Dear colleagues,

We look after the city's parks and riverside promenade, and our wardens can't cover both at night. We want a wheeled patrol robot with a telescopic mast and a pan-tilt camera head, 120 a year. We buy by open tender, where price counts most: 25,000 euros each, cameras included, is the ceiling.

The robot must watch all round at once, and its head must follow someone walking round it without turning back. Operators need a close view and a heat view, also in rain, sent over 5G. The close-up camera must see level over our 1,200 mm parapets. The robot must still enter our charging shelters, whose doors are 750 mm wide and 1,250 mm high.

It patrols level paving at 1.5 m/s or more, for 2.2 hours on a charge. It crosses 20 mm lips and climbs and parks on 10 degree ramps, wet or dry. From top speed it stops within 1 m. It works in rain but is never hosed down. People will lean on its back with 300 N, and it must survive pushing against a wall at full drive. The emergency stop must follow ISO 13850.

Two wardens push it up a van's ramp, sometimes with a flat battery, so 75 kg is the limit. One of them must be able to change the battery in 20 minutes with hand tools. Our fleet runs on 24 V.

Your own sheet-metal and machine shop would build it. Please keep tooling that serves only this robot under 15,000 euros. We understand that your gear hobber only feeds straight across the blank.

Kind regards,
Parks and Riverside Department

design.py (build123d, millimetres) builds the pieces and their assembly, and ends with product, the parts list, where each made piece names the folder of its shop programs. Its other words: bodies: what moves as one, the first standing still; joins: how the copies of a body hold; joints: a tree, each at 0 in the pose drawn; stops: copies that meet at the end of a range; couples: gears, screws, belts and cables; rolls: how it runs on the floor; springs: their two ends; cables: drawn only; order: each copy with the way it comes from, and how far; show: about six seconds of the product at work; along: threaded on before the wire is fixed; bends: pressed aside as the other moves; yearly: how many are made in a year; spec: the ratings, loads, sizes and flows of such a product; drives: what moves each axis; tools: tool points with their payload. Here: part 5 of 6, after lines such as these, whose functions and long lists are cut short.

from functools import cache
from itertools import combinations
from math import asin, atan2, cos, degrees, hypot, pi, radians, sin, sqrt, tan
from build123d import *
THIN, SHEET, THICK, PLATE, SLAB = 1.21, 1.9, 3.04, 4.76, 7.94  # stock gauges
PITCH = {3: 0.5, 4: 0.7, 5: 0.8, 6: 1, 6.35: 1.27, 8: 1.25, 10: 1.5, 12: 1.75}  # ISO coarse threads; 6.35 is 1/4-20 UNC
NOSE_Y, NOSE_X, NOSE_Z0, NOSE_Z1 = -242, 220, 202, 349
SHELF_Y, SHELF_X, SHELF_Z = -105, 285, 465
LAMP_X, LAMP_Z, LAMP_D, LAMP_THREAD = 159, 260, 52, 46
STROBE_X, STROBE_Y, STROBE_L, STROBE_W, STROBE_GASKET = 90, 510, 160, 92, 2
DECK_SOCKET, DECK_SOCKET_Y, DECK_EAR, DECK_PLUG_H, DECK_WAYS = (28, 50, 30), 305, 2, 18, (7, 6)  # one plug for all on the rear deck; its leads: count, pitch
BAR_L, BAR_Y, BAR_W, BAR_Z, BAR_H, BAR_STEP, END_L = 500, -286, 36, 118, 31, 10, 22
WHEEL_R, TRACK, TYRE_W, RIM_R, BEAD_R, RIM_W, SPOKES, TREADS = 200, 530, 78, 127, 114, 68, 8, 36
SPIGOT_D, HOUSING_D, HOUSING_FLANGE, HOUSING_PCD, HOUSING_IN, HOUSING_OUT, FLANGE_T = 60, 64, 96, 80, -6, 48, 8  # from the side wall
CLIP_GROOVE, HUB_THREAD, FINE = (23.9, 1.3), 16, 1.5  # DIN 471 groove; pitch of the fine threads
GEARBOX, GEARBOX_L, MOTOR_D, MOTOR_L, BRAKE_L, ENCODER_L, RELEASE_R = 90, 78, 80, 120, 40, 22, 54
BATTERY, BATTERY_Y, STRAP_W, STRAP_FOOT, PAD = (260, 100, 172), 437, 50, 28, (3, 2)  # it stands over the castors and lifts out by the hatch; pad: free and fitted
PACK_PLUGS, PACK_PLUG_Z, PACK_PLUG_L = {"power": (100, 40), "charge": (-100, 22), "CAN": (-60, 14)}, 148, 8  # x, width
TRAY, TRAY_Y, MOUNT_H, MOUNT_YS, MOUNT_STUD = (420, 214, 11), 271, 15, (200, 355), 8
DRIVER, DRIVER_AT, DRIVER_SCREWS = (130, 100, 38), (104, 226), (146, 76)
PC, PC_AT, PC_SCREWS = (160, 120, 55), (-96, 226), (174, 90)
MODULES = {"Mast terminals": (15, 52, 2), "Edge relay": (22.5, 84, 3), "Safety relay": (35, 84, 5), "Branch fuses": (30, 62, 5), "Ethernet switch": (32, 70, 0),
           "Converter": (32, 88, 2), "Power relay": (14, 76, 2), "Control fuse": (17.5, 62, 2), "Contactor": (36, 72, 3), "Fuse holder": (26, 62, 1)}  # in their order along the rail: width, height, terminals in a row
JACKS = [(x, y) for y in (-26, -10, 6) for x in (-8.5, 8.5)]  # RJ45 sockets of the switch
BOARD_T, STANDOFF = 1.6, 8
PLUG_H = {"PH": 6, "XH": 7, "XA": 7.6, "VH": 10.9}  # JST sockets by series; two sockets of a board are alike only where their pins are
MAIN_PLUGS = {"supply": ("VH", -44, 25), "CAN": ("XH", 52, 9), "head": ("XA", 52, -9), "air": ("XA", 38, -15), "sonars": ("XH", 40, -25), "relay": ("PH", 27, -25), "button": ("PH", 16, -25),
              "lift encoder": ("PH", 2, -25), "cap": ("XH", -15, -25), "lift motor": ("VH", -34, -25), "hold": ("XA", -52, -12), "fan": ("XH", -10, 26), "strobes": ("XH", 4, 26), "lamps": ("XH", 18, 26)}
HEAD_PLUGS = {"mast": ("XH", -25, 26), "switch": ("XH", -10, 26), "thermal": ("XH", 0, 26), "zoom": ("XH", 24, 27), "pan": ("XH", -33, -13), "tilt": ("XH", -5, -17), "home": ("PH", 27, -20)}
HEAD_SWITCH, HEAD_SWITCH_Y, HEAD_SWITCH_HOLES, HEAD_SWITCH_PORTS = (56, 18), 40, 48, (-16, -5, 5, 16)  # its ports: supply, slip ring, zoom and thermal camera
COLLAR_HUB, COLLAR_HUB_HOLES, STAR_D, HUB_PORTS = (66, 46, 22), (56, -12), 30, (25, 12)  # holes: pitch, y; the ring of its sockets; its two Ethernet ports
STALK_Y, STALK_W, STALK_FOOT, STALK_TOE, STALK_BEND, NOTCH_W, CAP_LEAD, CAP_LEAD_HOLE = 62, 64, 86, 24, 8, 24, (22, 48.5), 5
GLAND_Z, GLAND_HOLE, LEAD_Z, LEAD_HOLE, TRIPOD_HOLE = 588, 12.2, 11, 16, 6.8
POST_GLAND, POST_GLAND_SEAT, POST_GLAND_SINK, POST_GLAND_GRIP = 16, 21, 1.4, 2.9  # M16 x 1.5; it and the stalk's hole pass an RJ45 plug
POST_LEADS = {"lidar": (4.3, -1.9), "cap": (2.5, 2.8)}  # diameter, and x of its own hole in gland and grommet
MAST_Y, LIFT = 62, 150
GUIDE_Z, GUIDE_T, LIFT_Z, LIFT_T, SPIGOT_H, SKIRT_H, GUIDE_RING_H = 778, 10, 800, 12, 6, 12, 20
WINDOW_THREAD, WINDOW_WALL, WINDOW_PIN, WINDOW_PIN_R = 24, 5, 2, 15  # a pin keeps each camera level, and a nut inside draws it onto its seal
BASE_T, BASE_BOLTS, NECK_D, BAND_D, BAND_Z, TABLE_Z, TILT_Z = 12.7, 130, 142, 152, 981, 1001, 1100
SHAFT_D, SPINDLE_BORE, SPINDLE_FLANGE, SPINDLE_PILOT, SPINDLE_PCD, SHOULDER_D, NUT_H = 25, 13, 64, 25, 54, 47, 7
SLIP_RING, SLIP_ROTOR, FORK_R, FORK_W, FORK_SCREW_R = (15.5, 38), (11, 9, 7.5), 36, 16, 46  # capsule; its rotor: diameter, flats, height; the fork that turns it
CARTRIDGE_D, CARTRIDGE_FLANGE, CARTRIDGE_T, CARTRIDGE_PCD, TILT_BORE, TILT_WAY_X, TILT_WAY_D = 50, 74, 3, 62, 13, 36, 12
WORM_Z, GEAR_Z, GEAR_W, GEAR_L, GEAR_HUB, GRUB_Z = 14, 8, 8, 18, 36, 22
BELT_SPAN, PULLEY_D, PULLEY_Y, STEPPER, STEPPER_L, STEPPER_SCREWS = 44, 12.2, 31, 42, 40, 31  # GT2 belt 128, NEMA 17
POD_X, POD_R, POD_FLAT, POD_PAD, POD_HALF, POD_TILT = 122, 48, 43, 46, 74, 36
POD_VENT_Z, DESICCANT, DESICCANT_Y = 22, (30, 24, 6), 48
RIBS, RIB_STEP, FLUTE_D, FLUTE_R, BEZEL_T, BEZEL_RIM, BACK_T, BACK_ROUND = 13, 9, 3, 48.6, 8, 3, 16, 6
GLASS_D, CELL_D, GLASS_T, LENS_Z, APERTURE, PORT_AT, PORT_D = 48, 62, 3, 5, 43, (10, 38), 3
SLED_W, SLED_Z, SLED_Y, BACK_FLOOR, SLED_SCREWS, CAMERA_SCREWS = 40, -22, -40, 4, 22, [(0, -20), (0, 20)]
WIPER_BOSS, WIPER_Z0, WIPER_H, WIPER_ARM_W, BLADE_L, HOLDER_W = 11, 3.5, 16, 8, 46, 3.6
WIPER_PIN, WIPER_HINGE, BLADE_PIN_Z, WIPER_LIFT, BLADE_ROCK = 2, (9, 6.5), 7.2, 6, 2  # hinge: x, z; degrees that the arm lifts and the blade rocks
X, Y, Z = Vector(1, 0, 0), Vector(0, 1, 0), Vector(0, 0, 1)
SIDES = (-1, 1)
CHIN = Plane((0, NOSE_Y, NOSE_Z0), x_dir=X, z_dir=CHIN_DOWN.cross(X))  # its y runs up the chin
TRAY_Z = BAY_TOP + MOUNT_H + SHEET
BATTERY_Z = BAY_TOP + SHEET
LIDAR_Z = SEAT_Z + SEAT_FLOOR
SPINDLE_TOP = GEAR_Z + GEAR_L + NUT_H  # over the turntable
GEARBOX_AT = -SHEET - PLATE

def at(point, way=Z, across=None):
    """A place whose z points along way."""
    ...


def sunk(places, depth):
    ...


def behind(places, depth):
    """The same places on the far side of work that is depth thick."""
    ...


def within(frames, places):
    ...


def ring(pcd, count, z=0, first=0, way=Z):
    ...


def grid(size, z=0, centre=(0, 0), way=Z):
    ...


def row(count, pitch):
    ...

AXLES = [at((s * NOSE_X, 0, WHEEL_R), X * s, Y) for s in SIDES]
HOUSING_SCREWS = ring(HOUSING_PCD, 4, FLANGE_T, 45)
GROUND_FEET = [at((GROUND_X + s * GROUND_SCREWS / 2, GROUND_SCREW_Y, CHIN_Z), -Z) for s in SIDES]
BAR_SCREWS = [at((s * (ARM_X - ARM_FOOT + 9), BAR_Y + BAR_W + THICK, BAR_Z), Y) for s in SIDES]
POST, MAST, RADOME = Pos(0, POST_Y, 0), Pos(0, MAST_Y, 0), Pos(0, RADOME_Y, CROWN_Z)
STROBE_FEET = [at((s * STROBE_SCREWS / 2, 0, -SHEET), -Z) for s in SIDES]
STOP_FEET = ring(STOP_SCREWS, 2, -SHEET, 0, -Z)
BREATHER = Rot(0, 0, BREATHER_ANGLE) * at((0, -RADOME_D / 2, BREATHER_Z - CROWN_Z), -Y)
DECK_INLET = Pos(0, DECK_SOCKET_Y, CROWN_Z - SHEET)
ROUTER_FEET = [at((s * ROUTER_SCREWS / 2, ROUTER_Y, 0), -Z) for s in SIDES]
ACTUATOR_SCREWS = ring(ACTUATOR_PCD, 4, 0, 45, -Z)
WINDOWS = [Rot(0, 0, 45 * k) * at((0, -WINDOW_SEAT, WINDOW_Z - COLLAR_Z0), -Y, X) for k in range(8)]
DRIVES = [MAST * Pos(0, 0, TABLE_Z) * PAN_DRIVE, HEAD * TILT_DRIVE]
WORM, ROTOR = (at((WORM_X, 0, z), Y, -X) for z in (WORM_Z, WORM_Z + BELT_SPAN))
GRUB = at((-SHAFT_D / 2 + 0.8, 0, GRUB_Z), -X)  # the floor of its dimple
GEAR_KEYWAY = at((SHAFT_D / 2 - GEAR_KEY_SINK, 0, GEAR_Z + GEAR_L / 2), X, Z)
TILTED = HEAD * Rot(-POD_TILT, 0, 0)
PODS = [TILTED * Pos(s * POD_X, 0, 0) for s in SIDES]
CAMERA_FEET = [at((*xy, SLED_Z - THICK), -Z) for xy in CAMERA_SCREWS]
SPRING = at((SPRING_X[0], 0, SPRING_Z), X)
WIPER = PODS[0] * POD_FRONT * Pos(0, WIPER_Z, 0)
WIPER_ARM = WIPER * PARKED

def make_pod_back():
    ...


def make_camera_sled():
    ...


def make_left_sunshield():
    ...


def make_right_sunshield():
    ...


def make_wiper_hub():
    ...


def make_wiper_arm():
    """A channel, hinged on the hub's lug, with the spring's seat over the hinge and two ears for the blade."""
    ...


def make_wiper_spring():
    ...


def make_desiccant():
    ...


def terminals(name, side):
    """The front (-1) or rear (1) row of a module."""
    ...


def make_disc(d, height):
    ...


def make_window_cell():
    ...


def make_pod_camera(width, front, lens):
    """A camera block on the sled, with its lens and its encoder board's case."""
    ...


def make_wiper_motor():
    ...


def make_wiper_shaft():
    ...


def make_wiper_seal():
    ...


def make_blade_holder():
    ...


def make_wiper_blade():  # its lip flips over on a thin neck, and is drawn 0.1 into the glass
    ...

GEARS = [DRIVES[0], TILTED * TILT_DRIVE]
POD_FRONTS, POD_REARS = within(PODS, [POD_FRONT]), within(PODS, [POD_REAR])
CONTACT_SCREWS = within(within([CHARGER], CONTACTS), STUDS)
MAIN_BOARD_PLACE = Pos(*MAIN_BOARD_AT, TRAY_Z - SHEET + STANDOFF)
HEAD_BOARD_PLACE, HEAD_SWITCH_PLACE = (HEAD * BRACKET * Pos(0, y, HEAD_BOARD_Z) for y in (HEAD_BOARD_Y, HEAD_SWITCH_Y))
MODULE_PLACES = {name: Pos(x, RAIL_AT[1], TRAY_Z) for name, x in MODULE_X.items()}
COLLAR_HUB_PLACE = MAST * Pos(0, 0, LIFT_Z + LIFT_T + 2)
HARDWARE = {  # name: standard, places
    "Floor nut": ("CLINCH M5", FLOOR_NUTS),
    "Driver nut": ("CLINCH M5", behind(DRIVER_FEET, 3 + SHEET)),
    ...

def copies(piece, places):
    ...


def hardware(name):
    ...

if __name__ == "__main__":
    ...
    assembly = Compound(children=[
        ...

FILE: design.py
        POD_FRONTS[1] * Pos(0, LENS_Z, BEZEL_T - GLASS_T) * make_disc(GLASS_D, GLASS_T),  # Thermal window-1
        POD_FRONTS[1] * Pos(0, LENS_Z, BEZEL_T - GLASS_T) * make_window_cell(),  # Window cell-1
        *copies(make_pod_back(), POD_REARS),  # Pod back
        *copies(make_camera_sled(), PODS),  # Camera sled
        *copies(make_desiccant(), within(PODS, [Pos(0, DESICCANT_Y, SLED_Z - THICK)])),  # Desiccant
        PODS[0] * make_pod_camera(50, -58, 42),  # Zoom camera-1
        PODS[1] * make_pod_camera(42, -28, 40),  # Thermal camera-1
        PODS[0] * make_right_sunshield(),  # Right sunshield-1
        PODS[1] * make_left_sunshield(),  # Left sunshield-1
        WIPER * make_wiper_motor(),  # Wiper motor-1
        WIPER * make_wiper_shaft(),  # Wiper shaft-1
        WIPER_ARM * make_wiper_seal(),  # Wiper seal-1
        WIPER_ARM * make_wiper_hub(),  # Wiper hub-1
        WIPER_ARM * SPRING * make_wiper_spring(),  # Wiper spring-1
        WIPER_ARM * make_wiper_arm(),  # Wiper arm-1
        WIPER_ARM * make_blade_holder(),  # Blade holder-1
        WIPER_ARM * make_wiper_blade(),  # Wiper blade-1
        *hardware("Floor nut"),  # Floor nut
        *hardware("Driver nut"),  # Driver nut
        *hardware("Wall nut"),  # Wall nut
        *hardware("Bridge nut"),  # Bridge nut
        *hardware("Lug nut"),  # Lug nut
        *hardware("Hood nut"),  # Hood nut
        *hardware("Stay nut"),  # Stay nut
        *hardware("Box nut"),  # Box nut
        *hardware("Tray nut"),  # Tray nut
        *hardware("Standoff"),  # Standoff
        *hardware("Housing screw"),  # Housing screw
        *hardware("Hub washer"),  # Hub washer
        *hardware("Hub nut"),  # Hub nut
        *hardware("Wheel bolt"),  # Wheel bolt
        *hardware("Castor bolt"),  # Castor bolt
        *hardware("Castor nut"),  # Castor nut
        *hardware("Buffer screw"),  # Buffer screw
        *hardware("Pivot nut"),  # Pivot nut
        *hardware("Driver screw"),  # Driver screw
        *hardware("Strap screw"),  # Strap screw
        *hardware("Mount screw"),  # Mount screw
        *hardware("Tray screw"),  # Tray screw
        *hardware("Board screw"),  # Board screw
        *hardware("Fan screw"),  # Fan screw
        *hardware("Fan nut"),  # Fan nut
        *hardware("Block screw"),  # Block screw
        *hardware("Contact screw"),  # Contact screw
        *hardware("Contact nut"),  # Contact nut
        *hardware("Hood screw"),  # Hood screw
        *hardware("Deck screw"),  # Deck screw
        *hardware("Brow screw"),  # Brow screw
        *hardware("Arm screw"),  # Arm screw
        *hardware("Bar screw"),  # Bar screw
        *hardware("End insert"),  # End insert
        *hardware("End screw"),  # End screw
        *hardware("Post screw"),  # Post screw
        *hardware("Spigot screw"),  # Spigot screw
        *hardware("Seat screw"),  # Seat screw
        *hardware("Stalk screw"),  # Stalk screw
        *hardware("Lidar dowel"),  # Lidar dowel
        *hardware("Cap insert"),  # Cap insert
        *hardware("Peak screw"),  # Peak screw
        *hardware("Gland"),  # Gland
        *hardware("Ground sensor screw"),  # Ground sensor screw
        *hardware("Strobe screw"),  # Strobe screw
        *hardware("Stop screw"),  # Stop screw
        *hardware("Router screw"),  # Router screw
        *hardware("Radome foot screw"),  # Radome foot screw
        *hardware("Radome screw"),  # Radome screw
        *hardware("Radome insert"),  # Radome insert
        *hardware("Air sensor screw"),  # Air sensor screw
        *hardware("Mast bolt"),  # Mast bolt
        *hardware("Actuator screw"),  # Actuator screw
        *hardware("Guide screw"),  # Guide screw
        *hardware("Bushing screw"),  # Bushing screw
        *hardware("Rod screw"),  # Rod screw
        *hardware("Ram screw"),  # Ram screw
        *hardware("Collar hub screw"),  # Collar hub screw
        *hardware("Collar screw"),  # Collar screw
        *hardware("Head bolt"),  # Head bolt
        *hardware("Spindle screw"),  # Spindle screw
        *hardware("Slip ring grub"),  # Slip ring grub
        *hardware("Fork screw"),  # Fork screw
        *hardware("Trunk screw"),  # Trunk screw
        *hardware("Pan carrier screw"),  # Pan carrier screw
        *hardware("Tilt carrier screw"),  # Tilt carrier screw
        *hardware("Carrier dowel"),  # Carrier dowel
        *hardware("Plate screw"),  # Plate screw
        *hardware("Stepper screw"),  # Stepper screw
        *hardware("Pulley grub"),  # Pulley grub
        *hardware("Wheel grub"),  # Wheel grub
        *hardware("Home magnet"),  # Home magnet
        *hardware("Sensor screw"),  # Sensor screw
        *hardware("Cartridge screw"),  # Cartridge screw
        *hardware("Cap screw"),  # Cap screw
        *hardware("Stop pin"),  # Stop pin
        *hardware("Stop finger"),  # Stop finger
        *hardware("Pod dowel"),  # Pod dowel
        *hardware("Bracket screw"),  # Bracket screw
        *hardware("Head standoff"),  # Head standoff
        *hardware("Head board screw"),  # Head board screw
        *hardware("Pod screw"),  # Pod screw
        *hardware("Bezel screw"),  # Bezel screw
        *hardware("Back screw"),  # Back screw
        *hardware("Sled nut"),  # Sled nut
        *hardware("Sled screw"),  # Sled screw
        *hardware("Camera screw"),  # Camera screw
        *hardware("Shield screw"),  # Shield screw
        *hardware("Wiper grub"),  # Wiper grub
        *hardware("Wiper pin"),  # Wiper pin
        *hardware("Pod O-ring"),  # Pod O-ring
        *hardware("Cartridge O-ring"),  # Cartridge O-ring
        *hardware("Mast O-ring"),  # Mast O-ring
        *hardware("Collar O-ring"),  # Collar O-ring
    ])


# ---------------------------------------------------------------- product
def made(material, finish, *names):
    return {name: {"folder": name.lower().replace(" ", "_"), "material": material, "finish": finish} for name in names}


def bought(what, finish, grams, **more):
    return {"bought": what, "finish": finish, "grams": grams, **more}


def threads(male, d, pitch, places, z0, z1):
    return [{"male": male, "d": d, "pitch": pitch, "from": (p * Pos(0, 0, z0)).position, "to": (p * Pos(0, 0, z1)).position} for p in places]


def tapped(d, places, depth):
    return threads(False, d, PITCH[d], places, 0, -depth)


def named(name, *numbers):
    """Copies by their numbers; without numbers, all copies of a standard part, or the only copy of a piece."""
    return [f"{name}-{k}" for k in numbers or range(1, len(HARDWARE[name][1]) + 1 if name in HARDWARE else 2)]


def every(*names):
    return [copy for name in names for copy in named(name)]


def pair(*names):
    return [copy for name in names for copy in named(name, 1, 2)]


def side(k, name, count=1):
    """The copies on the right (0) or left (1) side, or in the pan (0) or tilt (1) drive."""
    count = len(HARDWARE[name][1]) // 2 if name in HARDWARE else count
    return named(name, *range(k * count + 1, (k + 1) * count + 1))


def one(k, *names):
    return [copy for name in names for copy in side(k, name)]


def axis(place):
    return Plane(place).z_dir


def put(names, way=None, travel=0):
    names = [n if n[0] == "@" or n[-1].isdigit() else n + "-1" for n in ([names] if isinstance(names, str) else names)]
    return {"put": names} if way is None else {"put": names, "from": way, "travel": travel} if travel else {"put": names, "path": way}


def fit(name, *numbers, travel=0, then=None):
    """Steps that bring standard parts in along their axes: after the move then, if their place is covered."""
    standard, places, ways = *HARDWARE[name], {}
    length = float((standard.split("x") + [0])[1])
    for copy in named(name, *numbers):
        way = axis(places[int(copy.rpartition("-")[2]) - 1]) * (-1 if "STANDOFF" in standard else 1)
        ways.setdefault(tuple(round(v, 5) + 0 for v in way), []).append(copy)
    travel = travel or (length + 2 if length > 1.5 else 14)
    return [put(names, [Vector(way) * travel, then]) if then else put(names, way, travel) for way, names in ways.items()]


def fit_side(k, *names):
    return [step for name in names for step in fit(name, *(int(c.rpartition("-")[2]) for c in side(k, name)))]


def group(name, *steps):
    return {"group": name, "steps": list(steps)}


def bearing(name, k):
    return [f"{name} inner ring-{k}", f"{name} outer ring-{k}"]


def joined(how, host, guests):
    return [[guest, host, how] for guest in guests]


def hinge(name, on, moves, place, **more):
    return {"name": name, "type": "hinge", "on": on, "moves": moves, "at": place.position, "axis": axis(place), **more}


WHITE, BRIGHT, BLACK, RUBBER = "white paint", "aluminium", "black plastic", "black rubber"
HAND, DRIVE = ("right", "left"), ("pan", "tilt")
GEARMOTOR = "right-angle gear motor 24 V 280 W, 30:1, with 0.54 N m spring brake, its release lever and a 1024-line encoder"
CASTOR, WHEEL = "swivel castor 200 x 56, plate 105 x 80", "scooter wheel 400 x 80, cast rim with pneumatic tyre"
LIDAR, EDGE = "16-line lidar 8 W, powered over Ethernet, 103 x 72", "pressure-sensitive safety edge 455 on its carrier rail, 8k2"
STROBE, STOP_STATION = "LED strobe 24 V 6 W with its gasket", "emergency stop in its box, IP66, 40 mm head, two NC contacts 24 V"
SLIP_NAME, GERMANIUM = "capsule slip ring 15.5 x 38 for 100 Mbit Ethernet and 8 x 2 A, with plugs on its leads", "germanium window 48 x 3 in a 62 mm cell"
BLADE_NAME, DECK_PLUG = "wiper blade 46 in its stainless holder", "latching hybrid connector with a flange socket, for Ethernet, coax and 16 cores of 3 A"
ACTUATOR, STEPPER_NAME, WIPER_NAME = "in-line linear actuator 24 V 30 W, 150 stroke, 300 N, with encoder and end switches", "stepper motor NEMA 17, 1.2 A, 0.4 N m", "wiper gear motor 12 V 1 W, 16 mm, with park switch"
ORIGIN, DARK = [Location()], ("Head bolt", "Deck screw", "Brow screw", "Shield screw", "Bezel screw", "Cap screw")

PIECES = {
    **made("aluminium 5052-H32", WHITE, "Floor", "Left wall", "Right wall", "Rear wall", "Axle plate", "Mast bridge", "Rocker hanger", "Left stay", "Right stay", "Battery tray", "Hood", "Lidar box", "Lug",
           "Coaming", "Front deck", "Brow", "Rear deck", "Tail", "Deck tongue", "Bumper channel", "Post ring", "Head plate", "Mast flange", "Left sunshield", "Right sunshield"),
    **made("aluminium 5052-H32", BRIGHT, "Battery strap", "Electronics tray", "Motor plate", "Camera sled"),
    **made("aluminium 5052-H32", "dark grey paint", "Rating plate"),
    **made("structural steel S355", WHITE, "Left arm", "Right arm"),
    **made("mild steel S235", "dark grey paint", "Rocker", "Pivot tube"),
    **made("aluminium 6061-T6", WHITE, "Post tube", "Lidar seat", "Peak", "Radome base", "Inner tube", "Mast sleeve", "Guide plate", "Outer tube", "Lift plate", "Neck", "Turntable", "Tilt cartridge",
           "Zoom bezel", "Thermal bezel", "Pod back"),
    **made("aluminium 6061-T6", BRIGHT, "Axle housing", "Pan spacer", "Bearing spacer", "Worm carrier", "Wiper arm"),

    **made("aluminium 7075-T6", "black anodised aluminium", "Wheel hub", "Pan spindle"),
    **made("aluminium 6063-T6", WHITE, "Pod tube"),
    **made("aluminium A356", WHITE, "Collar", "Head housing", "Head cap"),
    **made("alloy steel 42CrMo4", "zinc steel", "Stub axle"),
    **made("alloy steel 42CrMo4", "steel", "Worm"),
    **made("hardened shaft steel", "steel", "Guide rod"),
    **made("stainless steel 303", "stainless steel", "Pivot pin", "Tilt shaft"),
    **made("copper", "nickel", "Charge contact"),
    **made("acetal (POM)", BLACK, "Pivot bush"),
    **made("phenolic laminate", BLACK, "Charge block"),
    **made("acetal (POM)", "white plastic", "Guide ring"),
    **made("acrylic", "#22262b plastic", "Zoom mask", "Thermal mask"),
    **made("rubber EPDM", RUBBER, "Buffer ring", "Pod gasket"),
    **made("PA12", "white plastic", "Bumper end", "Lidar cap"),
    **made("ASA", "white plastic", "Radome", "Radome flange", "Radome lid", "Radome pad"),
    **made("FR4", "green", "Main board", "Head board"),
    **made("aluminium 6061-T6", WHITE, "Post spigot"),
    **made("aluminium 5052-H32", BRIGHT, "Board bracket", "Ring fork"),
    **made("aluminium 6061-T6", BRIGHT, "Wiper hub"),
    **made("stainless steel 304", "stainless steel", "Wiper spring"),
    **{name: {"bought": standard} for name, (standard, _) in HARDWARE.items()},
    **{name: {"bought": standard, "material": "stainless steel 304", "finish": "blackened steel" if name in DARK else "stainless steel"} for name, (standard, _) in HARDWARE.items() if standard.startswith("ISO")},
    "Hub nut": bought("nylon-insert lock nut DIN 985 M16x1.5", "zinc steel", 32, threads=threads(False, HUB_THREAD, FINE, ORIGIN, 0, 16)),
    "Wiper pin": bought(f"coiled spring pin ISO 8750 {WIPER_PIN}x{WIPER_ARM_W}, stainless", "stainless steel", 0.1, material="stainless spring steel 301"),
    "Gearbox": bought(GEARMOTOR, BRIGHT, 1100, threads=tapped(6, sunk(HOUSING_SCREWS, FLANGE_T - GEARBOX_AT), 14)),
    "Gearbox output": bought(GEARMOTOR, "steel", 450),
    "Drive motor": bought(GEARMOTOR, "black paint", 1700),
    "Drive brake": bought(GEARMOTOR, "zinc steel", 450),
    "Drive encoder": bought(GEARMOTOR, BLACK, 60),
    "Axle inner ring": {"bought": "BEARING 6205"}, "Axle outer ring": {"bought": "BEARING 6205"},
    "Worm inner ring": {"bought": "BEARING 696"}, "Worm outer ring": {"bought": "BEARING 696"},
    "Pan inner ring": bought("ball bearing 6008-2RS 40x68x15", "steel", 70), "Pan outer ring": bought("ball bearing 6008-2RS 40x68x15", "steel", 120),
    "Tilt inner ring": bought("ball bearing 6905-2RS 25x42x9", "steel", 16), "Tilt outer ring": bought("ball bearing 6905-2RS 25x42x9", "steel", 26),
    "Axle seal": bought("shaft seal DIN 3760 32x52x7", RUBBER, 14, material="rubber NBR"),
    "Tilt seal": bought("shaft seal DIN 3760 25x37x5", RUBBER, 5, material="rubber NBR"),
    "V-ring": bought("V-ring face seal VL-130", RUBBER, 18, material="rubber NBR"),
    "Circlip": bought("circlip DIN 471 25x1.2", "blackened steel", 2, material="spring steel", flexible=True),
    "Key": bought("parallel key DIN 6885 A 6x6x18", "steel", 5),
    "Worm wheel": bought("throated worm wheel, CuSn12, module 1, 60 teeth, one start, right-handed, finish-bored 25 H7 with keyway, M4 set-screw hole and 4 mm index hole", "bronze", 210,
                         material="phosphor bronze", threads=tapped(4, sunk([GRUB], (SHAFT_D - GEAR_HUB) / 2 - 0.8), (GEAR_HUB - SHAFT_D) / 2)),
    "Wheel key": bought("parallel key DIN 6885 A 4x4x12", "steel", 1.5),
    "Tilt shim": bought("shim ring 25 x 30 x 0.5, picked to take up the end play", "steel", 1), "Worm shim": bought("shim ring 6 x 8 x 0.5, picked to take up the end play", "steel", 0.1),
    "Flange bush": bought("snap bushing 22 for 8 mm", BLACK, 1.5, material="PA6"), "Guide bush": bought("snap bushing 22 for 16 mm", BLACK, 2, material="PA6"),
    "Grommet": bought("slit rubber grommet 16 for 3 mm, with two holes of 4.3 and 2.5", RUBBER, 1.5, material="rubber EPDM"),
    "Post gland": bought("split cable gland M16x1.5, IP67, with a slit rubber insert with two holes of 4.3 and 2.5", BLACK, 8, threads=threads(True, POST_GLAND, FINE, ORIGIN, 0, -8)),
    "Post gland nut": bought("split ring nut M16x1.5", BLACK, 1, threads=threads(False, POST_GLAND, FINE, ORIGIN, 0, 4)),
    "Lead bush": bought("nylon flanged cable bush 3 x 5 x 3", BLACK, 0.1, material="PA6"),
    "Blanking plug": bought("rubber blanking plug 25", RUBBER, 2, material="rubber EPDM"),
    "Battery pad": bought("self-adhesive foam pad 240 x 46 x 3", RUBBER, 4, material="foam"),
    "Shelf seal": bought("self-adhesive hollow sealing strip 5 x 10, 1780 long", RUBBER, 55, material="rubber EPDM"),
    "Nose seal": bought("self-adhesive hollow sealing strip 5 x 10, 370 long", RUBBER, 12, material="rubber EPDM"),
    "Hatch seal": bought("self-adhesive hollow sealing strip 5 x 10, 1500 long", RUBBER, 46, material="rubber EPDM"),
    "Desiccant": bought("self-adhesive silica gel pack 30 x 24 x 6", "white plastic", 4),
    "Breather": bought("membrane breather plug 5 mm", "grey plastic", 0.2, material="PA6"),
    "Rim": bought(WHEEL, BRIGHT, 1250), "Tyre": bought(WHEEL, RUBBER, 1700, material="rubber NR"),
    "Hub cap": bought("push-on hub cap 52", "chrome", 20, material="ABS"),
    "Castor plate": bought(CASTOR, "zinc steel", 520), "Castor fork": bought(CASTOR, "zinc steel", 580),
    "Castor hub": bought(CASTOR, BLACK, 180), "Castor tyre": bought(CASTOR, RUBBER, 720, material="rubber NR"),
    "Buffer": bought("rubber buffer 25 x 50, M6 female", RUBBER, 35, threads=tapped(6, [Rot(180, 0, 0)], 12)),
    "Tray mount": bought("rubber bobbin 18 x 15, M5 male and female", RUBBER, 10, threads=threads(True, 5, PITCH[5], ORIGIN, 0, -MOUNT_STUD) + tapped(5, [Pos(0, 0, MOUNT_H)], 7)),
    "Battery": bought("LiFePO4 battery pack 24 V 20 Ah with BMS protection, thermistor and a fused charge port that is dead off the dock", "#23446e plastic", 5200),
    "Motor driver": bought("dual brushless motor driver 24 V 2 x 30 A with CAN, brake outputs, and two-channel quick-stop and forward-inhibit inputs", "black anodised aluminium", 550),
    "Computer": bought("fanless industrial computer 12 V 35 W with Wi-Fi", "dark grey paint", 1100),
    "Rail": bought("DIN rail 35 x 7.5", "zinc steel", 88),
    "Fuse holder": bought("DIN rail fuse holder with 50 A fuse", "grey plastic", 90),
    "Control fuse": bought("DIN rail fuse holder with 10 A fuse", "grey plastic", 55),
    "Power relay": bought("DIN rail relay 16 A at 24 V DC, coil 24 V 0.5 W with its diode", "grey plastic", 60),
    "Contactor": bought("DIN rail DC contactor 63 A, coil 24 V", "dark grey plastic", 240),
    "Safety relay": bought("DIN rail two-channel safety relay 24 V with monitored reset, four instant 6 A contacts and two delayed by 1 s", "yellow plastic", 220),
    "Edge relay": bought("DIN rail evaluator 24 V for two 8k2 safety edges, two force-guided 4 A contacts for each", "yellow plastic", 150),
    "Branch fuses": bought("DIN rail fuse block with common minus: 24 V ways 4, 3, 1 and 1 A; 12 V ways 5, 3 and 2 A", "grey plastic", 90),
    "Mast terminals": bought("DIN rail plug-in terminal block, eight ways", "grey plastic", 35),
    "Converter": bought("DIN rail DC-DC converter 24 V to 12 V 120 W", "grey plastic", 380),
    "Ethernet switch": bought("DIN rail Ethernet switch 24 V 4 W, six ports with 802.3at PoE, each limited to 30 W", "#23446e plastic", 200),
    "Head switch": bought("three-port 100 Mbit Ethernet switch module 12 V 0.5 W with keyed sockets", "green", 8),
    "Collar hub": bought("four-channel video encoder 3 W, powered over Ethernet, with microphone input, four speaker outputs, fused 12 V outputs and a second Ethernet port", "black anodised aluminium", 90),
    "Slip ring": bought(SLIP_NAME, "black anodised aluminium", 22), "Slip ring rotor": bought(SLIP_NAME, BLACK, 8),
    "Pinch mat": bought("pressure-sensitive ring mat 142 x 130 x 2, 8k2", RUBBER, 8),
    "Stop box": bought(STOP_STATION, "yellow plastic", 90, threads=tapped(4, sunk(STOP_FEET, SHEET), 9)), "Stop button": bought(STOP_STATION, "#c0281e plastic", 45),
    "Reset button": bought("flush push button 22 mm, 24 V, blue", "#1c36a8 plastic", 30, threads=threads(True, 22, 1, ORIGIN, 0, -12)),
    "Brake release": bought("key-locked pull knob 22 mm, turn to hold, with two Bowden cables", BLACK, 160, threads=threads(True, 22, 1, ORIGIN, 0, -14)),
    "Release switch": bought("clip-on contact block for the pull knob, two positive-opening NC contacts 24 V", "dark grey plastic", 15, material="PA6"),
    "Deck socket": bought(DECK_PLUG, "dark grey plastic", 45), "Deck plug": bought(DECK_PLUG, BLACK, 40),
    "Main switch": bought("battery isolator switch 24 V 100 A, 22 mm", BLACK, 70, threads=threads(True, 22, 1, ORIGIN, 0, -14)),
    "Power button": bought("flush push button 22 mm, 24 V", "stainless steel", 30, threads=threads(True, 22, 1, ORIGIN, 0, -12)),
    "Panel nut": bought("ring nut M22x1", BLACK, 3, threads=threads(False, 22, 1, ORIGIN, 0, 6)),
    "Whip antenna": bought("Wi-Fi whip antenna, M16 stud", BLACK, 45, threads=threads(True, 16, 1, ORIGIN, 0, -12)),
    "Antenna nut": bought("ring nut M16x1", "nickel", 5, threads=threads(False, 16, 1, ORIGIN, 0, 5)),
    "Gland nut": bought("ring nut M12x1.5", BLACK, 1, threads=threads(False, 12, 1.5, ORIGIN, 0, 4)),
    "Fan": bought("fan 80 x 25, 24 V 2 W", BLACK, 80),
    "Fan cover": bought("louvred cover with filter mat for an 80 mm fan, IP54", "light grey paint", 35, material="ABS"),
    "Inlet filter": bought("self-adhesive air filter mat 120 x 40", "dark grey plastic", 3, material="foam"),
    "Lamp": bought("LED headlamp 24 V 3 W, 52 mm", "chrome", 55, threads=threads(True, LAMP_THREAD, FINE, ORIGIN, 0, -12)),
    "Lamp nut": bought("ring nut M46x1.5", BLACK, 5, threads=threads(False, LAMP_THREAD, FINE, ORIGIN, 0, 6)),
    "Sonar": bought("snap-in twin ultrasonic sensor 5 V, RS-485, IP67", "white plastic", 35, material="ABS"),
    "Ground sensor": bought("time-of-flight depth sensor 5 V 1.5 W, 90 x 45 degrees, 4 m in sunlight, RS-485 on an M8 socket, IP67", "black anodised aluminium", 50,
                            threads=tapped(4, sunk(GROUND_FEET, SHEET), 9)),
    "Transducer": bought("ultrasonic sensor 16 mm, 40 kHz, 5 V, with its driver and RS-485", "light grey paint", 4),
    "Safety edge": bought(EDGE, RUBBER, 110), "Edge carrier": bought(EDGE, WHITE, 170, threads=tapped(5, [at((p.position.X, BAR_W - SHEET, 0), Y) for p in BAR_SCREWS], 11)),
    "Strobe base": bought(STROBE, "chrome", 120, threads=tapped(4, sunk(STROBE_FEET, SHEET + STROBE_GASKET), 9)), "Strobe gasket": bought(STROBE, RUBBER, 15, material="rubber EPDM"),
    "Blue lens": bought("blue polycarbonate lens of the strobe", "#1c36a8 plastic", 40), "Red lens": bought("red polycarbonate lens of the strobe", "#c0281e plastic", 40),
    "Router": bought("industrial 5G router 8 W, powered over Ethernet, with four antennas", "dark grey paint", 480, threads=tapped(4, ROUTER_FEET, 8)),
    "Air sensor": bought("gas, noise and climate sensor 24 V 1 W, RS-485", "white plastic", 220),
    "Lidar base": bought(LIDAR, "light grey paint", 330, threads=tapped(6.35, [Rot(180, 0, 0)], 10)),
    "Lidar window": bought(LIDAR, "#0b2440 plastic", 380), "Lidar top": bought(LIDAR, "light grey paint", 120),
    "Lidar screw": bought("socket cap screw 1/4-20 x 1/2", "stainless steel", 6, threads=threads(True, 6.35, PITCH[6.35], ORIGIN, 0, -12.7)),
    "Satellite antenna": bought("GNSS receiver with patch antenna 85 mm, 5 V, RS-485 with a loop-through socket", "#3a3238 plastic", 50),
    "Lift actuator": bought(ACTUATOR, BRIGHT, 750, threads=tapped(5, ACTUATOR_SCREWS, 10)),
    "Lift ram": bought(ACTUATOR, "stainless steel", 180, threads=tapped(8, ORIGIN, 16)),
    "Bushing": bought("self-lubricating plain linear bushing 16 x 28 x 70, PTFE-lined, with square flange", "steel", 250),
    "Ring camera": bought("flush wide-angle analogue HD camera 12 V 1.5 W, M24 body with seal and locating pin", "#2a2428 plastic", 35, threads=threads(True, WINDOW_THREAD, FINE, ORIGIN, 0, -14)),
    "Speaker": bought("flush waterproof speaker 8 ohm 3 W, M24 body with seal", BLACK, 30, threads=threads(True, WINDOW_THREAD, FINE, ORIGIN, 0, -14)),
    "Window nut": bought("ring nut M24x1.5", BLACK, 2, threads=threads(False, WINDOW_THREAD, FINE, ORIGIN, 0, 4)),
    "Microphone": bought("electret microphone capsule 6 mm", BLACK, 1),
    "Spindle nut": bought("bearing nut KM5 M25x1.5", "steel", 28, threads=threads(False, SHAFT_D, FINE, ORIGIN, 0, NUT_H)),
    "Stepper": bought(STEPPER_NAME, "black paint", 230, threads=tapped(3, grid((STEPPER_SCREWS, STEPPER_SCREWS)), 4.5)),
    "Stepper rotor": bought(STEPPER_NAME, "steel", 55),
    "Pulley": bought("GT2 timing pulley, 20 teeth, bore 5", BRIGHT, 6, threads=tapped(3, [at((8, 0, 3.5), X)], 5.5)),
    "Belt": bought("GT2 timing belt 128 x 6", RUBBER, 1, material="rubber CR"),
    "Home sensor": bought("Hall home switch 5 V", BLACK, 4),
    "Zoom window": bought("coated glass window 48 x 3", "#8fb0d8 plastic", 14, material="glass"),
    "Thermal window": bought(GERMANIUM, "#8c9097 plastic", 29, material="glass"), "Window cell": bought(GERMANIUM, "black anodised aluminium", 11),
    "Zoom camera": bought("HD zoom block camera 30x, 12 V 5 W, with network encoder", "black paint", 290, threads=tapped(3, sunk(CAMERA_FEET, THICK), 6)),
    "Thermal camera": bought("thermal camera core 640 x 512 with lens, 12 V 3 W, with network encoder", "black paint", 220, threads=tapped(3, sunk(CAMERA_FEET, THICK), 6)),
    "Wiper motor": bought(WIPER_NAME, "steel", 28, threads=threads(True, 8, 1.25, ORIGIN, 0, 4.8)),
    "Wiper shaft": bought(WIPER_NAME, "stainless steel", 3),
    "Wiper seal": bought("rubber sealing cap for a 4 mm shaft", RUBBER, 0.3, material="rubber EPDM"),
    "Blade holder": bought(BLADE_NAME, "stainless steel", 2), "Wiper blade": bought(BLADE_NAME, RUBBER, 0.4, material="rubber EPDM"),
}

BODIES = {
    "chassis": named("Floor"),
    **{f"{HAND[k]} wheel": one(k, "Stub axle", "Gearbox output", "Circlip", "Wheel hub", "Hub washer", "Hub nut", "Rim", "Tyre", "Wheel bolt", "Hub cap") + side(k, "Key", 2) + side(k, "Axle inner ring", 2) for k in (0, 1)},
    "rocker": every("Rocker", "Pivot tube", "Castor bolt", "Castor nut", "Buffer screw") + pair("Pivot bush", "Buffer", "Castor plate"),
    **{f"{HAND[k]} fork": one(k, "Castor fork") for k in (0, 1)},
    **{f"{HAND[k]} castor": one(k, "Castor hub", "Castor tyre") for k in (0, 1)},
    "mast": every("Lift ram", "Outer tube", "Guide ring", "Lift plate", "Rod screw", "Ram screw", "Collar", "Collar screw", "Microphone", "Head plate", "Neck", "Bearing spacer", "Head bolt", "V-ring", "Pan spindle", "Spindle screw", "Pan spacer", "Spindle nut", "Collar O-ring",
                  "Collar hub", "Collar hub screw", "Slip ring", "Slip ring grub")
    + named("Window nut", *range(1, 9)) + named("Mast O-ring", 2) + pair("Guide rod", "Pan inner ring") + named("Ring camera", 1, 2, 3, 4) + named("Speaker", 1, 2, 3, 4) + one(0, "Worm wheel", "Wheel key", "Wheel grub", "Home magnet"),
    "head": every("Turntable", "Head housing", "Head cap", "Head board", "Trunk screw", "Pan carrier screw", "Tilt carrier screw", "Plate screw", "Stepper screw", "Sensor screw", "Cartridge screw", "Cap screw", "Head board screw",
                  "Slip ring rotor", "Ring fork", "Fork screw", "Carrier dowel", "Stop pin", "Board bracket", "Bracket screw", "Head standoff", "Head switch", "Cartridge O-ring")
    + named("Mast O-ring", 3) + pair("Pan outer ring", "Worm carrier", "Motor plate", "Stepper", "Belt", "Home sensor", "Tilt cartridge", "Tilt outer ring", "Tilt seal") + named("Worm outer ring", 1, 2, 3, 4),
    **{f"{DRIVE[k]} worm": one(k, "Worm", "Worm shim") + side(k, "Worm inner ring", 2) + named("Pulley", 2 * k + 1) + named("Pulley grub", 2 * k + 1) for k in (0, 1)},
    **{f"{DRIVE[k]} rotor": one(k, "Stepper rotor") + named("Pulley", 2 * k + 2) + named("Pulley grub", 2 * k + 2) for k in (0, 1)},
    "pods": every("Tilt shaft", "Pod screw", "Zoom bezel", "Thermal bezel", "Bezel screw", "Zoom mask", "Thermal mask", "Zoom window", "Thermal window", "Back screw", "Sled nut", "Sled screw", "Camera screw",
                  "Zoom camera", "Thermal camera", "Right sunshield", "Left sunshield", "Shield screw", "Wiper motor", "Tilt shim", "Stop finger", "Pod dowel", "Window cell", "Pod O-ring", "Wiper seal")
    + pair("Tilt inner ring", "Pod tube", "Pod back", "Camera sled", "Blanking plug", "Desiccant") + named("Breather", 2, 3) + named("Pod gasket", 1, 2, 3, 4) + one(1, "Worm wheel", "Wheel key", "Wheel grub", "Home magnet"),
    "wiper": every("Wiper shaft", "Wiper hub", "Wiper grub", "Wiper spring"),
    "wiper arm": every("Wiper arm", "Wiper pin"),
    "wiper blade": every("Blade holder", "Wiper blade"),
}

# Screws without a lock nut have threadlocker, which also seals those that pass an outer wall. The split face of the head, the ring and
# spigot of the lidar post, the sonars and what stands on the rear deck are bedded on liquid gasket. Both boards have a conformal coat.
# Both worms run in synthetic gear grease. None of these is listed
# Head and pods are one room, by the tilt shaft's bore: O-rings and lip seals shut it, and it breathes through a membrane in each pod's back.
JOINS = [
    # TIG welds, ground flush where they show
    *joined("weld", "Floor-1", every("Left wall", "Right wall", "Rear wall", "Rocker hanger", "Left stay", "Right stay", "Battery tray")),
    *joined("weld", "Right wall-1", every("Rear wall", "Mast bridge", "Axle plate") + named("Lug", 7)),
    *joined("weld", "Left wall-1", every("Rear wall", "Mast bridge") + named("Axle plate", 2) + named("Lug", 8)),
    *joined("weld", "Hood-1", every("Lidar box") + pair("Coaming") + named("Lug", 1, 2, 3, 4, 5, 6)),
    *joined("weld", "Front deck-1", every("Brow")),
    *joined("weld", "Rear deck-1", every("Tail") + pair("Deck tongue")),
    *joined("weld", "Rocker-1", every("Pivot tube")),
    *joined("weld", "Post tube-1", every("Post ring")),
    *joined("weld", "Inner tube-1", every("Mast flange", "Mast sleeve")),
    *joined("weld", "Outer tube-1", every("Lift plate")),
    *joined("weld", "Head plate-1", every("Neck")),
    # clinch parts and dowels
    *joined("press", "Floor-1", every("Floor nut")), *joined("press", "Lidar seat-1", every("Lidar dowel")),
    *joined("press", "Turntable-1", side(0, "Carrier dowel")), *joined("press", "Head housing-1", side(1, "Carrier dowel") + every("Stop pin")),
    *joined("press", "Tilt shaft-1", every("Pod dowel", "Stop finger")), *joined("press", "Board bracket-1", every("Head standoff")), *joined("press", "Wiper arm-1", every("Wiper pin")),
    *joined("press", "Right wall-1", named("Wall nut", 1, 2)), *joined("press", "Left wall-1", named("Wall nut", 3, 4)), *joined("press", "Rear wall-1", named("Wall nut", 5, 6)),
    *joined("press", "Mast bridge-1", every("Bridge nut")), *joined("press", "Hood-1", every("Hood nut")), *joined("press", "Lidar box-1", every("Box nut")),
    *[[f"Lug nut-{k}", f"Lug-{k}", "press"] for k in range(1, 9)],
    *joined("press", "Electronics tray-1", every("Tray nut", "Driver nut", "Standoff")),
    *joined("press", "Lidar cap-1", every("Cap insert")), *joined("press", "Radome pad-1", every("Radome insert")),  # knurled and set hot
    *[join for k in (0, 1) for join in [
        *joined("press", f"Bumper end-{k + 1}", one(k, "End insert")),  # knurled and set hot
        *joined("press", f"{HAND[k].title()} stay-1", one(k, "Stay nut")),
        *joined("press", f"Camera sled-{k + 1}", one(k, "Sled nut")),
        # bearings, seals and bushes
        *joined("press", f"Axle housing-{k + 1}", side(k, "Axle outer ring", 2) + one(k, "Axle seal")),
        *joined("press", f"Stub axle-{k + 1}", side(k, "Axle inner ring", 2)),
        *joined("press", f"Stub axle-{k + 1}", side(k, "Key", 2)), *joined("press", ("Pan spindle-1", "Tilt shaft-1")[k], one(k, "Wheel key")),  # P9 keyways, drawn at size
        *joined("snap", f"Stub axle-{k + 1}", one(k, "Circlip")),
        *joined("press", f"Rim-{k + 1}", one(k, "Hub cap")),  # it clips on by barbs of its own
        *joined("press", f"Pod tube-{k + 1}", one(k, "Blanking plug")),
        *joined("press", "Pivot tube-1", one(k, "Pivot bush")),
        *joined("press", "Turntable-1", one(k, "Pan outer ring")),
        *joined("press", f"Tilt cartridge-{k + 1}", one(k, "Tilt outer ring", "Tilt seal")),
        *joined("press", "Tilt shaft-1", one(k, "Tilt inner ring")),
        *joined("press", f"Worm-{k + 1}", side(k, "Worm inner ring", 2)),
        *joined("glue", f"Worm wheel-{k + 1}", one(k, "Home magnet")),
        *joined("glue", f"Pod back-{k + 1}", named("Breather", k + 2)), *joined("glue", f"Camera sled-{k + 1}", one(k, "Desiccant")),
        *joined("glue", f"Coaming-{k + 1}", every("Hatch seal")),
    ]],
    *joined("press", "Neck-1", every("V-ring")),  # held by its own stretch
    *joined("snap", "Outer tube-1", every("Guide ring")), *joined("snap", "Mast flange-1", pair("Flange bush")), *joined("snap", "Guide plate-1", every("Guide bush")),
    *joined("snap", "Peak-1", every("Grommet")), *joined("glue", "Peak-1", every("Lead bush")),  # the bush and its lead are set in silicone, and stay with the cap
    *joined("snap", "Hood-1", pair("Sonar")), *joined("snap", "Rear wall-1", named("Sonar", 3, 4)),
    *joined("snap", "Rail-1", every(*MODULES)), *joined("snap", "Brake release-1", every("Release switch")),
    # bonded with sealant or tape
    *joined("glue", "Right wall-1", every("Rating plate")), *joined("glue", "Floor-1", every("Inlet filter")), *joined("glue", "Mast sleeve-1", every("Pinch mat")), *joined("glue", "Pinch mat-1", every("Buffer ring")),
    *joined("glue", "Battery strap-1", every("Battery pad")), *joined("glue", "Radome-1", every("Breather", "Radome flange", "Radome lid", "Radome pad")),
    *joined("glue", "Rear wall-1", every("Shelf seal")), *[join for k in (0, 1) for join in joined("glue", f"{HAND[k].title()} wall-1", every("Shelf seal") + one(k, "Nose seal"))],
    *joined("glue", "Lidar cap-1", every("Satellite antenna") + pair("Transducer")), *joined("glue", "Collar-1", every("Microphone")),
    *joined("glue", "Zoom bezel-1", every("Zoom mask", "Zoom window")), *joined("glue", "Thermal bezel-1", every("Thermal mask", "Thermal window", "Window cell")),
    *joined("glue", "Zoom mask-1", every("Wiper seal")), *joined("glue", "Strobe base-1", every("Blue lens")), *joined("glue", "Strobe base-2", every("Red lens")),
]


def axle_steps(k):
    out = axis(AXLES[k])
    return [
        # a sleeve on its inner ring presses the outer bearing onto the bare axle, and one on its outer ring presses both into the housing;
        # the inner bearing goes on under a sleeve that bears on both rings, with axle and housing on the anvil
        group(f"{HAND[k]} stub", put(one(k, "Stub axle")), put(bearing("Axle", 2 * k + 2), -out, 120)),
        group(f"{HAND[k]} axle", put(one(k, "Axle housing")), put(f"@{HAND[k]} stub", out, 130), put(bearing("Axle", 2 * k + 1), -out, 90), put(one(k, "Axle seal"), out, 52),
              {"put": one(k, "Circlip"), "in_place": "opened"}, put(side(k, "Key", 2), Y, 8)),
        put(one(k, "Gearbox", "Gearbox output", "Drive motor", "Drive brake", "Drive encoder"), [out * -8, Z * 60, Y * -520]),
        put(f"@{HAND[k]} axle", out, 90), *fit_side(k, "Housing screw"), put(one(k, "Wheel hub"), out, 40), *fit_side(k, "Hub washer", "Hub nut")]


def worm_steps(k):
    out = axis(DRIVES[k] * WORM)
    return [group(f"{DRIVE[k]} shaft", put(one(k, "Worm")), put(bearing("Worm", 2 * k + 1), -out, 8), put(one(k, "Worm shim"), out, 26), put(bearing("Worm", 2 * k + 2), out, 26)),
            group(f"{DRIVE[k]} drive", put(one(k, "Worm carrier")), put(f"@{DRIVE[k]} shaft", out, 60), put(one(k, "Motor plate"), out, 22), *fit_side(k, "Plate screw"),
                  put(one(k, "Stepper", "Stepper rotor"), [out * -20, axis(DRIVES[k]) * 50]), *fit_side(k, "Stepper screw"), put(one(k, "Home sensor"), axis(DRIVES[k]), 60), *fit_side(k, "Sensor screw"),
                  put(side(k, "Pulley", 2), out, 18), *fit_side(k, "Pulley grub"), {"put": one(k, "Belt"), "in_place": "wound"})]  # slipped on with the motor low in its slots


def pod_steps(k):
    out, ahead, top, kind = X * SIDES[k], axis(POD_FRONTS[k]), axis(PODS[k]), ("Zoom", "Thermal")[k]
    return [
        group(f"{kind} tube", put(one(k, "Pod tube")), {"put": one(k, "Pod O-ring"), "in_place": "opened"}), put(f"@{kind} tube", out, 20), *fit_side(k, "Pod screw"), put(one(k, "Blanking plug"), out, 10),
        put(named("Pod gasket", 2 * k + 1), ahead, 5), put(named("Pod gasket", 2 * k + 2), -ahead, 5),
        group(f"{kind} sled", put(one(k, "Camera sled")), *fit_side(k, "Sled nut"), put(f"{kind} camera", top, 20), *fit_side(k, "Camera screw"), put(one(k, "Desiccant"), -top, 10),
              put(one(k, "Pod back"), -ahead, 20), *fit_side(k, "Sled screw"), put(named("Breather", k + 2), -ahead, 6)),
        put(f"@{kind} sled", -ahead, 170), *fit_side(k, "Back screw"),
        *([group("Zoom front", put("Zoom bezel"), put(["Wiper motor", "Wiper shaft"], -ahead, 20)), put("@Zoom front", ahead, 40)] if k == 0 else [put("Thermal bezel", ahead, 10)]),
        *fit_side(k, "Bezel screw"), put([f"{kind} window", *["Window cell"] * k], ahead, 6), put(f"{kind} mask", ahead, 15), put(f"{HAND[k].title()} sunshield", -ahead, 200), *fit_side(k, "Shield screw")]


ORDER = [
    # the tub
    put("Floor"), *fit("Floor nut"), put("Rocker hanger", -Z, 30), put("Battery tray", Z, 30),
    *[group(f"lug {k}", put(named("Lug", k)), *fit("Lug nut", k)) for k in range(1, 9)],
    *[step for k in (0, 1) for step in [group(f"{HAND[k]} stay", put(f"{HAND[k].title()} stay"), *fit_side(k, "Stay nut")), put(f"@{HAND[k]} stay", -Z, 50)]],
    *[step for k in (0, 1) for step in [group(f"{HAND[k]} side", put(f"{HAND[k].title()} wall"), put(one(k, "Axle plate"), X * -SIDES[k], 20), put([f"@lug {k + 7}"], X * -SIDES[k], 40), *fit("Wall nut", 2 * k + 1, 2 * k + 2)),
                                           put(f"@{HAND[k]} side", X * SIDES[k], 40)]],
    group("back", put("Rear wall"), *fit("Wall nut", 5, 6)), put("@back", Y, 20), group("bridge", put("Mast bridge"), *fit("Bridge nut")), put("@bridge", Z, 50), put("Rating plate", -X, 5),
    put(named("Tray mount", 1, 2, 3, 4), Z, 180),
    # running gear
    *axle_steps(0), *axle_steps(1),
    group("rocker", put("Rocker"), put("Pivot tube", Z, 45), put("Pivot bush-1", -Y, 25), put("Pivot bush-2", Y, 25), put(pair("Buffer"), Z, 20), *fit("Buffer screw"),
          *[put(one(k, "Castor plate", "Castor fork", "Castor hub", "Castor tyre"), -Z, 20) for k in (0, 1)], *fit("Castor bolt"), *fit("Castor nut")),
    put("@rocker", -Z, 160), put("Pivot pin", Y, 190), *fit("Pivot nut", travel=18, then=Z * -20),
    # supply and electronics
    *fit("Gland"), put(pair("Gland nut"), Z, 14), put(named("Sonar", 3, 4), Y, 25),
    group("charger", put("Charge block"), put(pair("Charge contact"), Y, 5), *fit("Contact screw"), *fit("Contact nut")), put("@charger", Y, 15), *fit("Block screw"),
    group("electronics", put("Electronics tray"), *fit("Tray nut"), *fit("Driver nut"), *fit("Standoff"), put("Computer", Z, 20), put("Rail", Z, 20), *fit("Tray screw"), put("Motor driver", Z, 20), *fit("Driver screw"),
          *[put(name, Z, 20) for name in MODULES], put("Main board", Z, 20), *fit("Board screw")),
    put("@electronics", [Z * 18, Y * 16, Z * 150]), *fit("Mount screw"),
    put(["Brake release", "Main switch"], Y, 50), put(pair("Panel nut"), -Y, 46), put("Release switch", Z, 30), put("Fan", [Y * -3, Z * 100]), put("Fan cover", Y, 10), *fit("Fan screw"), *fit("Fan nut", travel=12),
    put("Shelf seal", Z, 20), put(pair("Nose seal"), [Y * -30, Z * 280]),
    # the hood, with lidar and bumper
    group("post", put("Post ring"), put("Post tube", Z, 10)),
    group("peak", put("Peak"), put("Grommet", Y, 8), put("Lead bush", Z, 6)),
    group("cap", put("Lidar cap"), *fit("Cap insert"), put("Satellite antenna", Z, 10), put(pair("Transducer"), -Y, 15), put("@peak", -Z, 10), *fit("Peak screw")),
    group("lidar", put("Lidar seat"), *fit("Lidar dowel"), put("Post spigot", -Z, 10), *fit("Seat screw"), put(["Lidar base", "Lidar window", "Lidar top"], Z, 25), put("Lidar screw", -Z, 35),
          put("@cap", [Y * 40, Z * 100]), *fit("Stalk screw")),
    group("bumper", put("Bumper channel"), *[group(f"{HAND[k]} end", put(one(k, "Bumper end")), *fit_side(k, "End insert")) for k in (0, 1)],
          put(["@right end"], -Y, 45), put(["@left end"], -Y, 45), *fit("End screw"), put(["Edge carrier", "Safety edge"], -Y, 45)),
    group("box", put("Lidar box"), *fit("Box nut")),
    group("hood", put("Hood"), *fit("Hood nut"), put("@box", Z, 120), *[put([f"@lug {k}"], Y if k < 3 else Z, 20) for k in range(1, 7)], put("Coaming-1", Z, 20), put("Coaming-2", Z, 20), put("Hatch seal", Z, 20),
          put(pair("Lamp"), -Y, 32), put(pair("Lamp nut"), Y, 30), put(pair("Sonar"), -Y, 25), put("Ground sensor", Y, 45), *fit("Ground sensor screw"),
          put("@post", Z, 20), *fit("Post screw"), put("Post gland", Y, 14), put("Post gland nut", [Y * -16, Z * 60]), put("@lidar", Z, 30), *fit("Spigot screw")),
    put("@hood", [Y * -70, Z * 400]), *fit("Hood screw"), put("Inlet filter", [Z * -4, X * 62, Y * 21, Z * -60]),
    put(["Left arm", "Right arm"], CHIN.z_dir, 20), *fit("Arm screw"), put("@bumper", -Y, 20), *fit("Bar screw"),
    # fixed mast and decks; the pinch mat's lead is threaded while the tube is still open and empty
    group("foot", put("Inner tube"), put("Mast flange", -Z, 10), put("Mast sleeve", Z, 300), put(pair("Flange bush"), -Z, 14), put("Pinch mat", Z, 230), put("Mast O-ring", -Z, 5),
          put(["Lift actuator", "Lift ram"], Z, 330), *fit("Actuator screw"), put("Guide plate", Z, 30), *fit("Guide screw"), put(pair("Bushing"), Z, 75), *fit("Bushing screw"), put("Guide bush", Z, 22)),
    put("@foot", Z, 20), *fit("Mast bolt"),
    # the battery goes in by the hatch, and all in the tub is plugged in from above before the decks go on;
    # the rear deck is wired on the bench, and its one plug is latched while it is held over the hatch
    group("strap", put("Battery strap"), put("Battery pad", -Z, 180)), put("Battery", Z, 230), put("@strap", Z, 230), *fit("Strap screw"),
    group("pad", put("Radome pad"), *fit("Radome insert")),
    group("radome", put("Radome"), put("Radome flange", -Z, 15), put("Radome lid", Z, 15), put("@pad", Y, 10), put("Breather", axis(BREATHER), 6), put("Air sensor", Y, 10), *fit("Air sensor screw")),
    group("rear deck", put("Rear deck"), put("Tail", Y, 20), put(pair("Deck tongue"), -Z, 10), *[put(one(k, "Strobe gasket", "Strobe base"), Z, 10) for k in (0, 1)], *fit("Strobe screw"), put(["Blue lens", "Red lens"], Z, 10),
          put(["Power button", "Reset button", "Whip antenna"], Z, 35), put(["Panel nut-3", "Panel nut-4", "Antenna nut"], -Z, 35), put(["Stop box", "Stop button"], Z, 10), *fit("Stop screw"),
          put("Radome base", Z, 10), put(["Deck socket", "Deck plug"], -Z, 10), *fit("Radome foot screw"), put("Router", Z, 10), *fit("Router screw"),
          put("@radome", Z, 220), *fit("Radome screw")),
    put("@rear deck", [Y * 12, Z * 80]), *fit("Deck screw", 3, 4),
    group("front deck", put("Front deck"), put("Brow", -Z, 70)), put("@front deck", Z, 340), *fit("Deck screw", 1, 2), *fit("Brow screw"), put("Buffer ring", Z, 230),
    # rising mast
    group("slider", put("Outer tube"), put("Lift plate", Z, 10), put("Guide ring", -Z, 25), put(pair("Guide rod"), -Z, 230), *fit("Rod screw")),
    put("@slider", Z, 250), *fit("Ram screw"), put("Collar hub", Z, 20), *fit("Collar hub screw"),
    group("collar", put("Collar"), *[put(f"{('Ring camera', 'Speaker')[k % 2]}-{k // 2 + 1}", axis(WINDOWS[k]), 32) for k in range(8)],
          *[put(f"Window nut-{k + 1}", [axis(WINDOWS[k]) * -45, Z * 100]) for k in range(8)], put("Microphone", -Y, 10)),
    put("Mast O-ring-2", Z, 30), put("@collar", Z, 40), *fit("Collar screw"),
    # the head
    *worm_steps(0), *worm_steps(1),
    *[group(f"{DRIVE[k]} wheel", put(one(k, "Worm wheel")), *fit_side(k, "Home magnet")) for k in (0, 1)],
    group("spindle", put("Pan spindle"), put(["Slip ring", "Slip ring rotor"], Z, 45), *fit("Slip ring grub")),
    group("table", put("Turntable"), put(bearing("Pan", 1), -Z, 20), put("@spindle", -Z, 110), put("Bearing spacer", Z, 85), put(bearing("Pan", 2), Z, 65), put("Pan spacer", Z, 45), put("Wheel key", -Y, 6), put("@pan wheel", Z, 38), put("Spindle nut", Z, 18),
          *fit("Wheel grub", 1), put("@pan drive", [Y * -8, Z * 60]), *fit_side(0, "Carrier dowel"), *fit("Pan carrier screw"), put("Ring fork", Z, 45), *fit("Fork screw")),
    group("base", put("Head plate"), put("Neck", Z, 10), put("V-ring", Z, 10), put("@table", Z, 70), *fit("Spindle screw")),
    put("Collar O-ring", Z, 5), put("@base", Z, 20), *fit("Head bolt"),
    put("Mast O-ring-3", Z, 90), put("Head housing", Z, 90), *fit("Trunk screw"), put("@tilt drive", [X * 2, Z * 80]), *fit_side(1, "Carrier dowel"), *fit("Tilt carrier screw"), *fit("Stop pin"),
    *[group(f"{HAND[k]} cartridge", put(one(k, "Tilt cartridge")), put(bearing("Tilt", k + 1), X * -SIDES[k], 12), put(one(k, "Tilt seal"), X * SIDES[k], 8),
            {"put": one(k, "Cartridge O-ring"), "in_place": "opened"}) for k in (0, 1)],
    group("cross shaft", put("Tilt shaft"), *fit("Pod dowel"), *fit("Stop finger"), put("Wheel key-2", axis(GEARS[1] * GEAR_KEYWAY), 6), put("@tilt wheel", -X, 54), *fit("Wheel grub", 2), put("Tilt shim", -X, 31),
          put("@right cartridge", -X, 34), put("@left cartridge", X, 34)),
    put("@cross shaft", Z, 45), *fit("Cartridge screw"), *pod_steps(0), *pod_steps(1),
    group("controller", put("Board bracket"), *fit("Head standoff"), put(["Head board", "Head switch"], Z, 10), *fit("Head board screw")), put("@controller", Z, 80), *fit("Bracket screw"),
    # with the head panned 45 degrees, a straight driver passes the flats of the head plate to the cap's screws
    put("Head cap", Z, 110), *fit("Cap screw", 1, 3, travel=45, then=Y * -60), *fit("Cap screw", 2, 4, travel=45, then=Y * 60),
    group("wiper", put("Wiper hub"), put("Wiper spring", axis(WIPER_ARM * SPRING), 10), put("Wiper arm", axis(WIPER_ARM * SPRING), 10), *fit("Wiper pin", 1),
          put(["Blade holder", "Wiper blade"], -axis(WIPER), 10), *fit("Wiper pin", 2)),
    put("Wiper seal", axis(WIPER), 12), put("@wiper", axis(WIPER), 12), *fit("Wiper grub"),
    # the wheels, on a stand
    *[step for k in (0, 1) for step in [put(one(k, "Rim", "Tyre"), axis(AXLES[k]), 90), *fit_side(k, "Wheel bolt"), put(one(k, "Hub cap"), axis(AXLES[k]), 20)]],
]


def cable(d, start, *stations, finish=RUBBER, body="chassis"):
    """From the socket start through points and places to the socket that comes last. A body's name holds for all that follows it."""
    run = []
    for station in (start, *stations):
        if isinstance(station, str):
            body = station
        else:
            run.append((body, station.position if isinstance(station, Location) else Vector(station), station))
    ways = [axis(s) if isinstance(s, Location) else ((p - run[k - 1][1]).normalized() + (run[k + 1][1] - p).normalized()).normalized() for k, (_, p, s) in enumerate(run)]
    return {"d": d, "finish": finish, "through": [[b, p, way * (-1 if k == len(run) - 1 else 1)] for k, ((b, p, _), way) in enumerate(zip(run, ways))]}


def front(name, k):
    return MODULE_PLACES[name] * terminals(name, -1)[k]


def rear(name, k):
    return MODULE_PLACES[name] * terminals(name, 1)[k]


def hanging(x):
    """The loop under the mast, whose fixed end lies half the stroke above its moving end."""
    return [at((x - 70, RISER - x, LOOP_Z + LIFT / 2), -Z), "mast", at((x - 70, RISER - x, LOOP_Z), -Z), at((x - 35, RISER - x, LOOP_Z - 35), X), Pos(x, RISER, LOOP_Z), Pos(x, RISER, SHELF_Z), Pos(x, RISER - 3, LIFT_Z + 6)]


def back(place, depth):
    return behind([place], depth)[0]


def to_lidar(lead):
    """From a drip loop in the tub up the post, out by its gland, round a second drip loop and back through the stalk."""
    x, lead_z = POST_LEADS[lead][1], LIDAR_Z + LEAD_Z
    return [POST * at((x, 30, DRIP_Z), -Y), POST * Pos(x, 0, DRIP_Z + 30), POST * Pos(x, 0, SHELF_Z), POST * Pos(x, -2, GLAND_Z - 26), POST * at((x, 28, GLAND_Z), Y), POST * at((x, 62, GLAND_Z), Y),
            POST * at((x, 87, GLAND_Z - 8), Y), POST * Pos(x, 107, GLAND_Z + 16), POST * at((x, STALK_Y + 6, lead_z), -Y), POST * at((x, STALK_Y - 3, lead_z), -Y)]


def from_deck(k):
    """The service loop of one lead of the deck's plug: it lets the deck rise 200 before the plug is pulled."""
    y, z = DECK_SOCKET_Y + row(*DECK_WAYS)[k], DECK_INLET.position.Z - DECK_SOCKET[2] - DECK_PLUG_H / 2
    return [at((-DECK_SOCKET[0] / 2, y, z), -X), at((-175, y, z), -X), at((-192, y, z - 17), -Z), at((-175, y, z - 34), X), at((-105, y, z - 34), X)]


def deck_socket(way, along):
    """A lead's entry in the side of the deck's socket that looks that way."""
    return DECK_INLET * at(Vector(way.X * DECK_SOCKET[0] / 2, way.Y * DECK_SOCKET[1] / 2, -20) + Vector(abs(way.Y), abs(way.X)) * along, way)


def to_pod(s, y):
    """From the slack loop under the tilt shaft, in by its side and along its bore to the camera of the right (-1) or left (1) pod."""
    return ["pods", TILTED * Pos(TILT_WAY_X + 3 + s, y, -26), TILTED * at((TILT_WAY_X + 2 * s, y, -10), (0.3 * s, 0, 1)), TILTED * at((TILT_WAY_X + 17 * s, y, 2), X * s),
            TILTED * at((s * (POD_X - POD_PAD), y, 0), X * s), TILTED * at((s * (POD_X - (25 if s < 0 else 21)), 2 * y, 0), X * -s)]

MAIN = {name: MAIN_BOARD_PLACE * Pos(x, y, BOARD_T + PLUG_H[series]) for name, (series, x, y) in MAIN_PLUGS.items()}
UPPER = {name: HEAD_BOARD_PLACE * Pos(x, y, BOARD_T + PLUG_H[series]) for name, (series, x, y) in HEAD_PLUGS.items()}
HEAD_PORTS = [HEAD_SWITCH_PLACE * Pos(x, -3, BOARD_T + 4) for x in HEAD_SWITCH_PORTS]
STAR = within([COLLAR_HUB_PLACE], ring(STAR_D, 8, COLLAR_HUB[2] - 3, -90))
PORTS = [at((PC_AT[0] + x, PC_AT[1] - PC[1] / 2 - 3, TRAY_Z + 19), -Y) for x in range(-60, 61, 24)]
RED, GREY, BLUE = "#c0281e plastic", "grey plastic", "#23446e plastic"
pack = lambda name, x=0: at((PACK_PLUGS[name][0] + x, BATTERY_Y - BATTERY[1] / 2 - PACK_PLUG_L, BATTERY_Z + PACK_PLUG_Z), -Y)
strip_plug = lambda x: at((DRIVER_AT[0] + x, DRIVER_AT[1] - DRIVER[1] / 2 - 10, TRAY_Z + 16), -Y)
SWITCH_TOP = MODULE_PLACES["Ethernet switch"] * Pos(0, 0, MODULES["Ethernet switch"][1])
network = lambda k: SWITCH_TOP * Pos(*JACKS[k], -2)
hub_port = lambda s: COLLAR_HUB_PLACE * Pos(s * HUB_PORTS[0], HUB_PORTS[1], COLLAR_HUB[2] - 3)
motor_plug = lambda s, y, r: Pos(s * (NOSE_X + GEARBOX_AT - MOTOR_D / 2 - 1), GEARBOX / 2 + y, WHEEL_R + r)
abutment = lambda s: at((s * (NOSE_X + GEARBOX_AT - MOTOR_D / 2 - 1 - RELEASE_R), GEARBOX / 2 + MOTOR_L + BRAKE_L, WHEEL_R), Y)
ring_lug = lambda k: at(back(CONTACT_SCREWS[k], 23).position + Z * 2.5, Z)
stator = lambda x: MAST * at((x, 0, TABLE_Z + SPINDLE_TOP - SLIP_RING[1]), -Z)
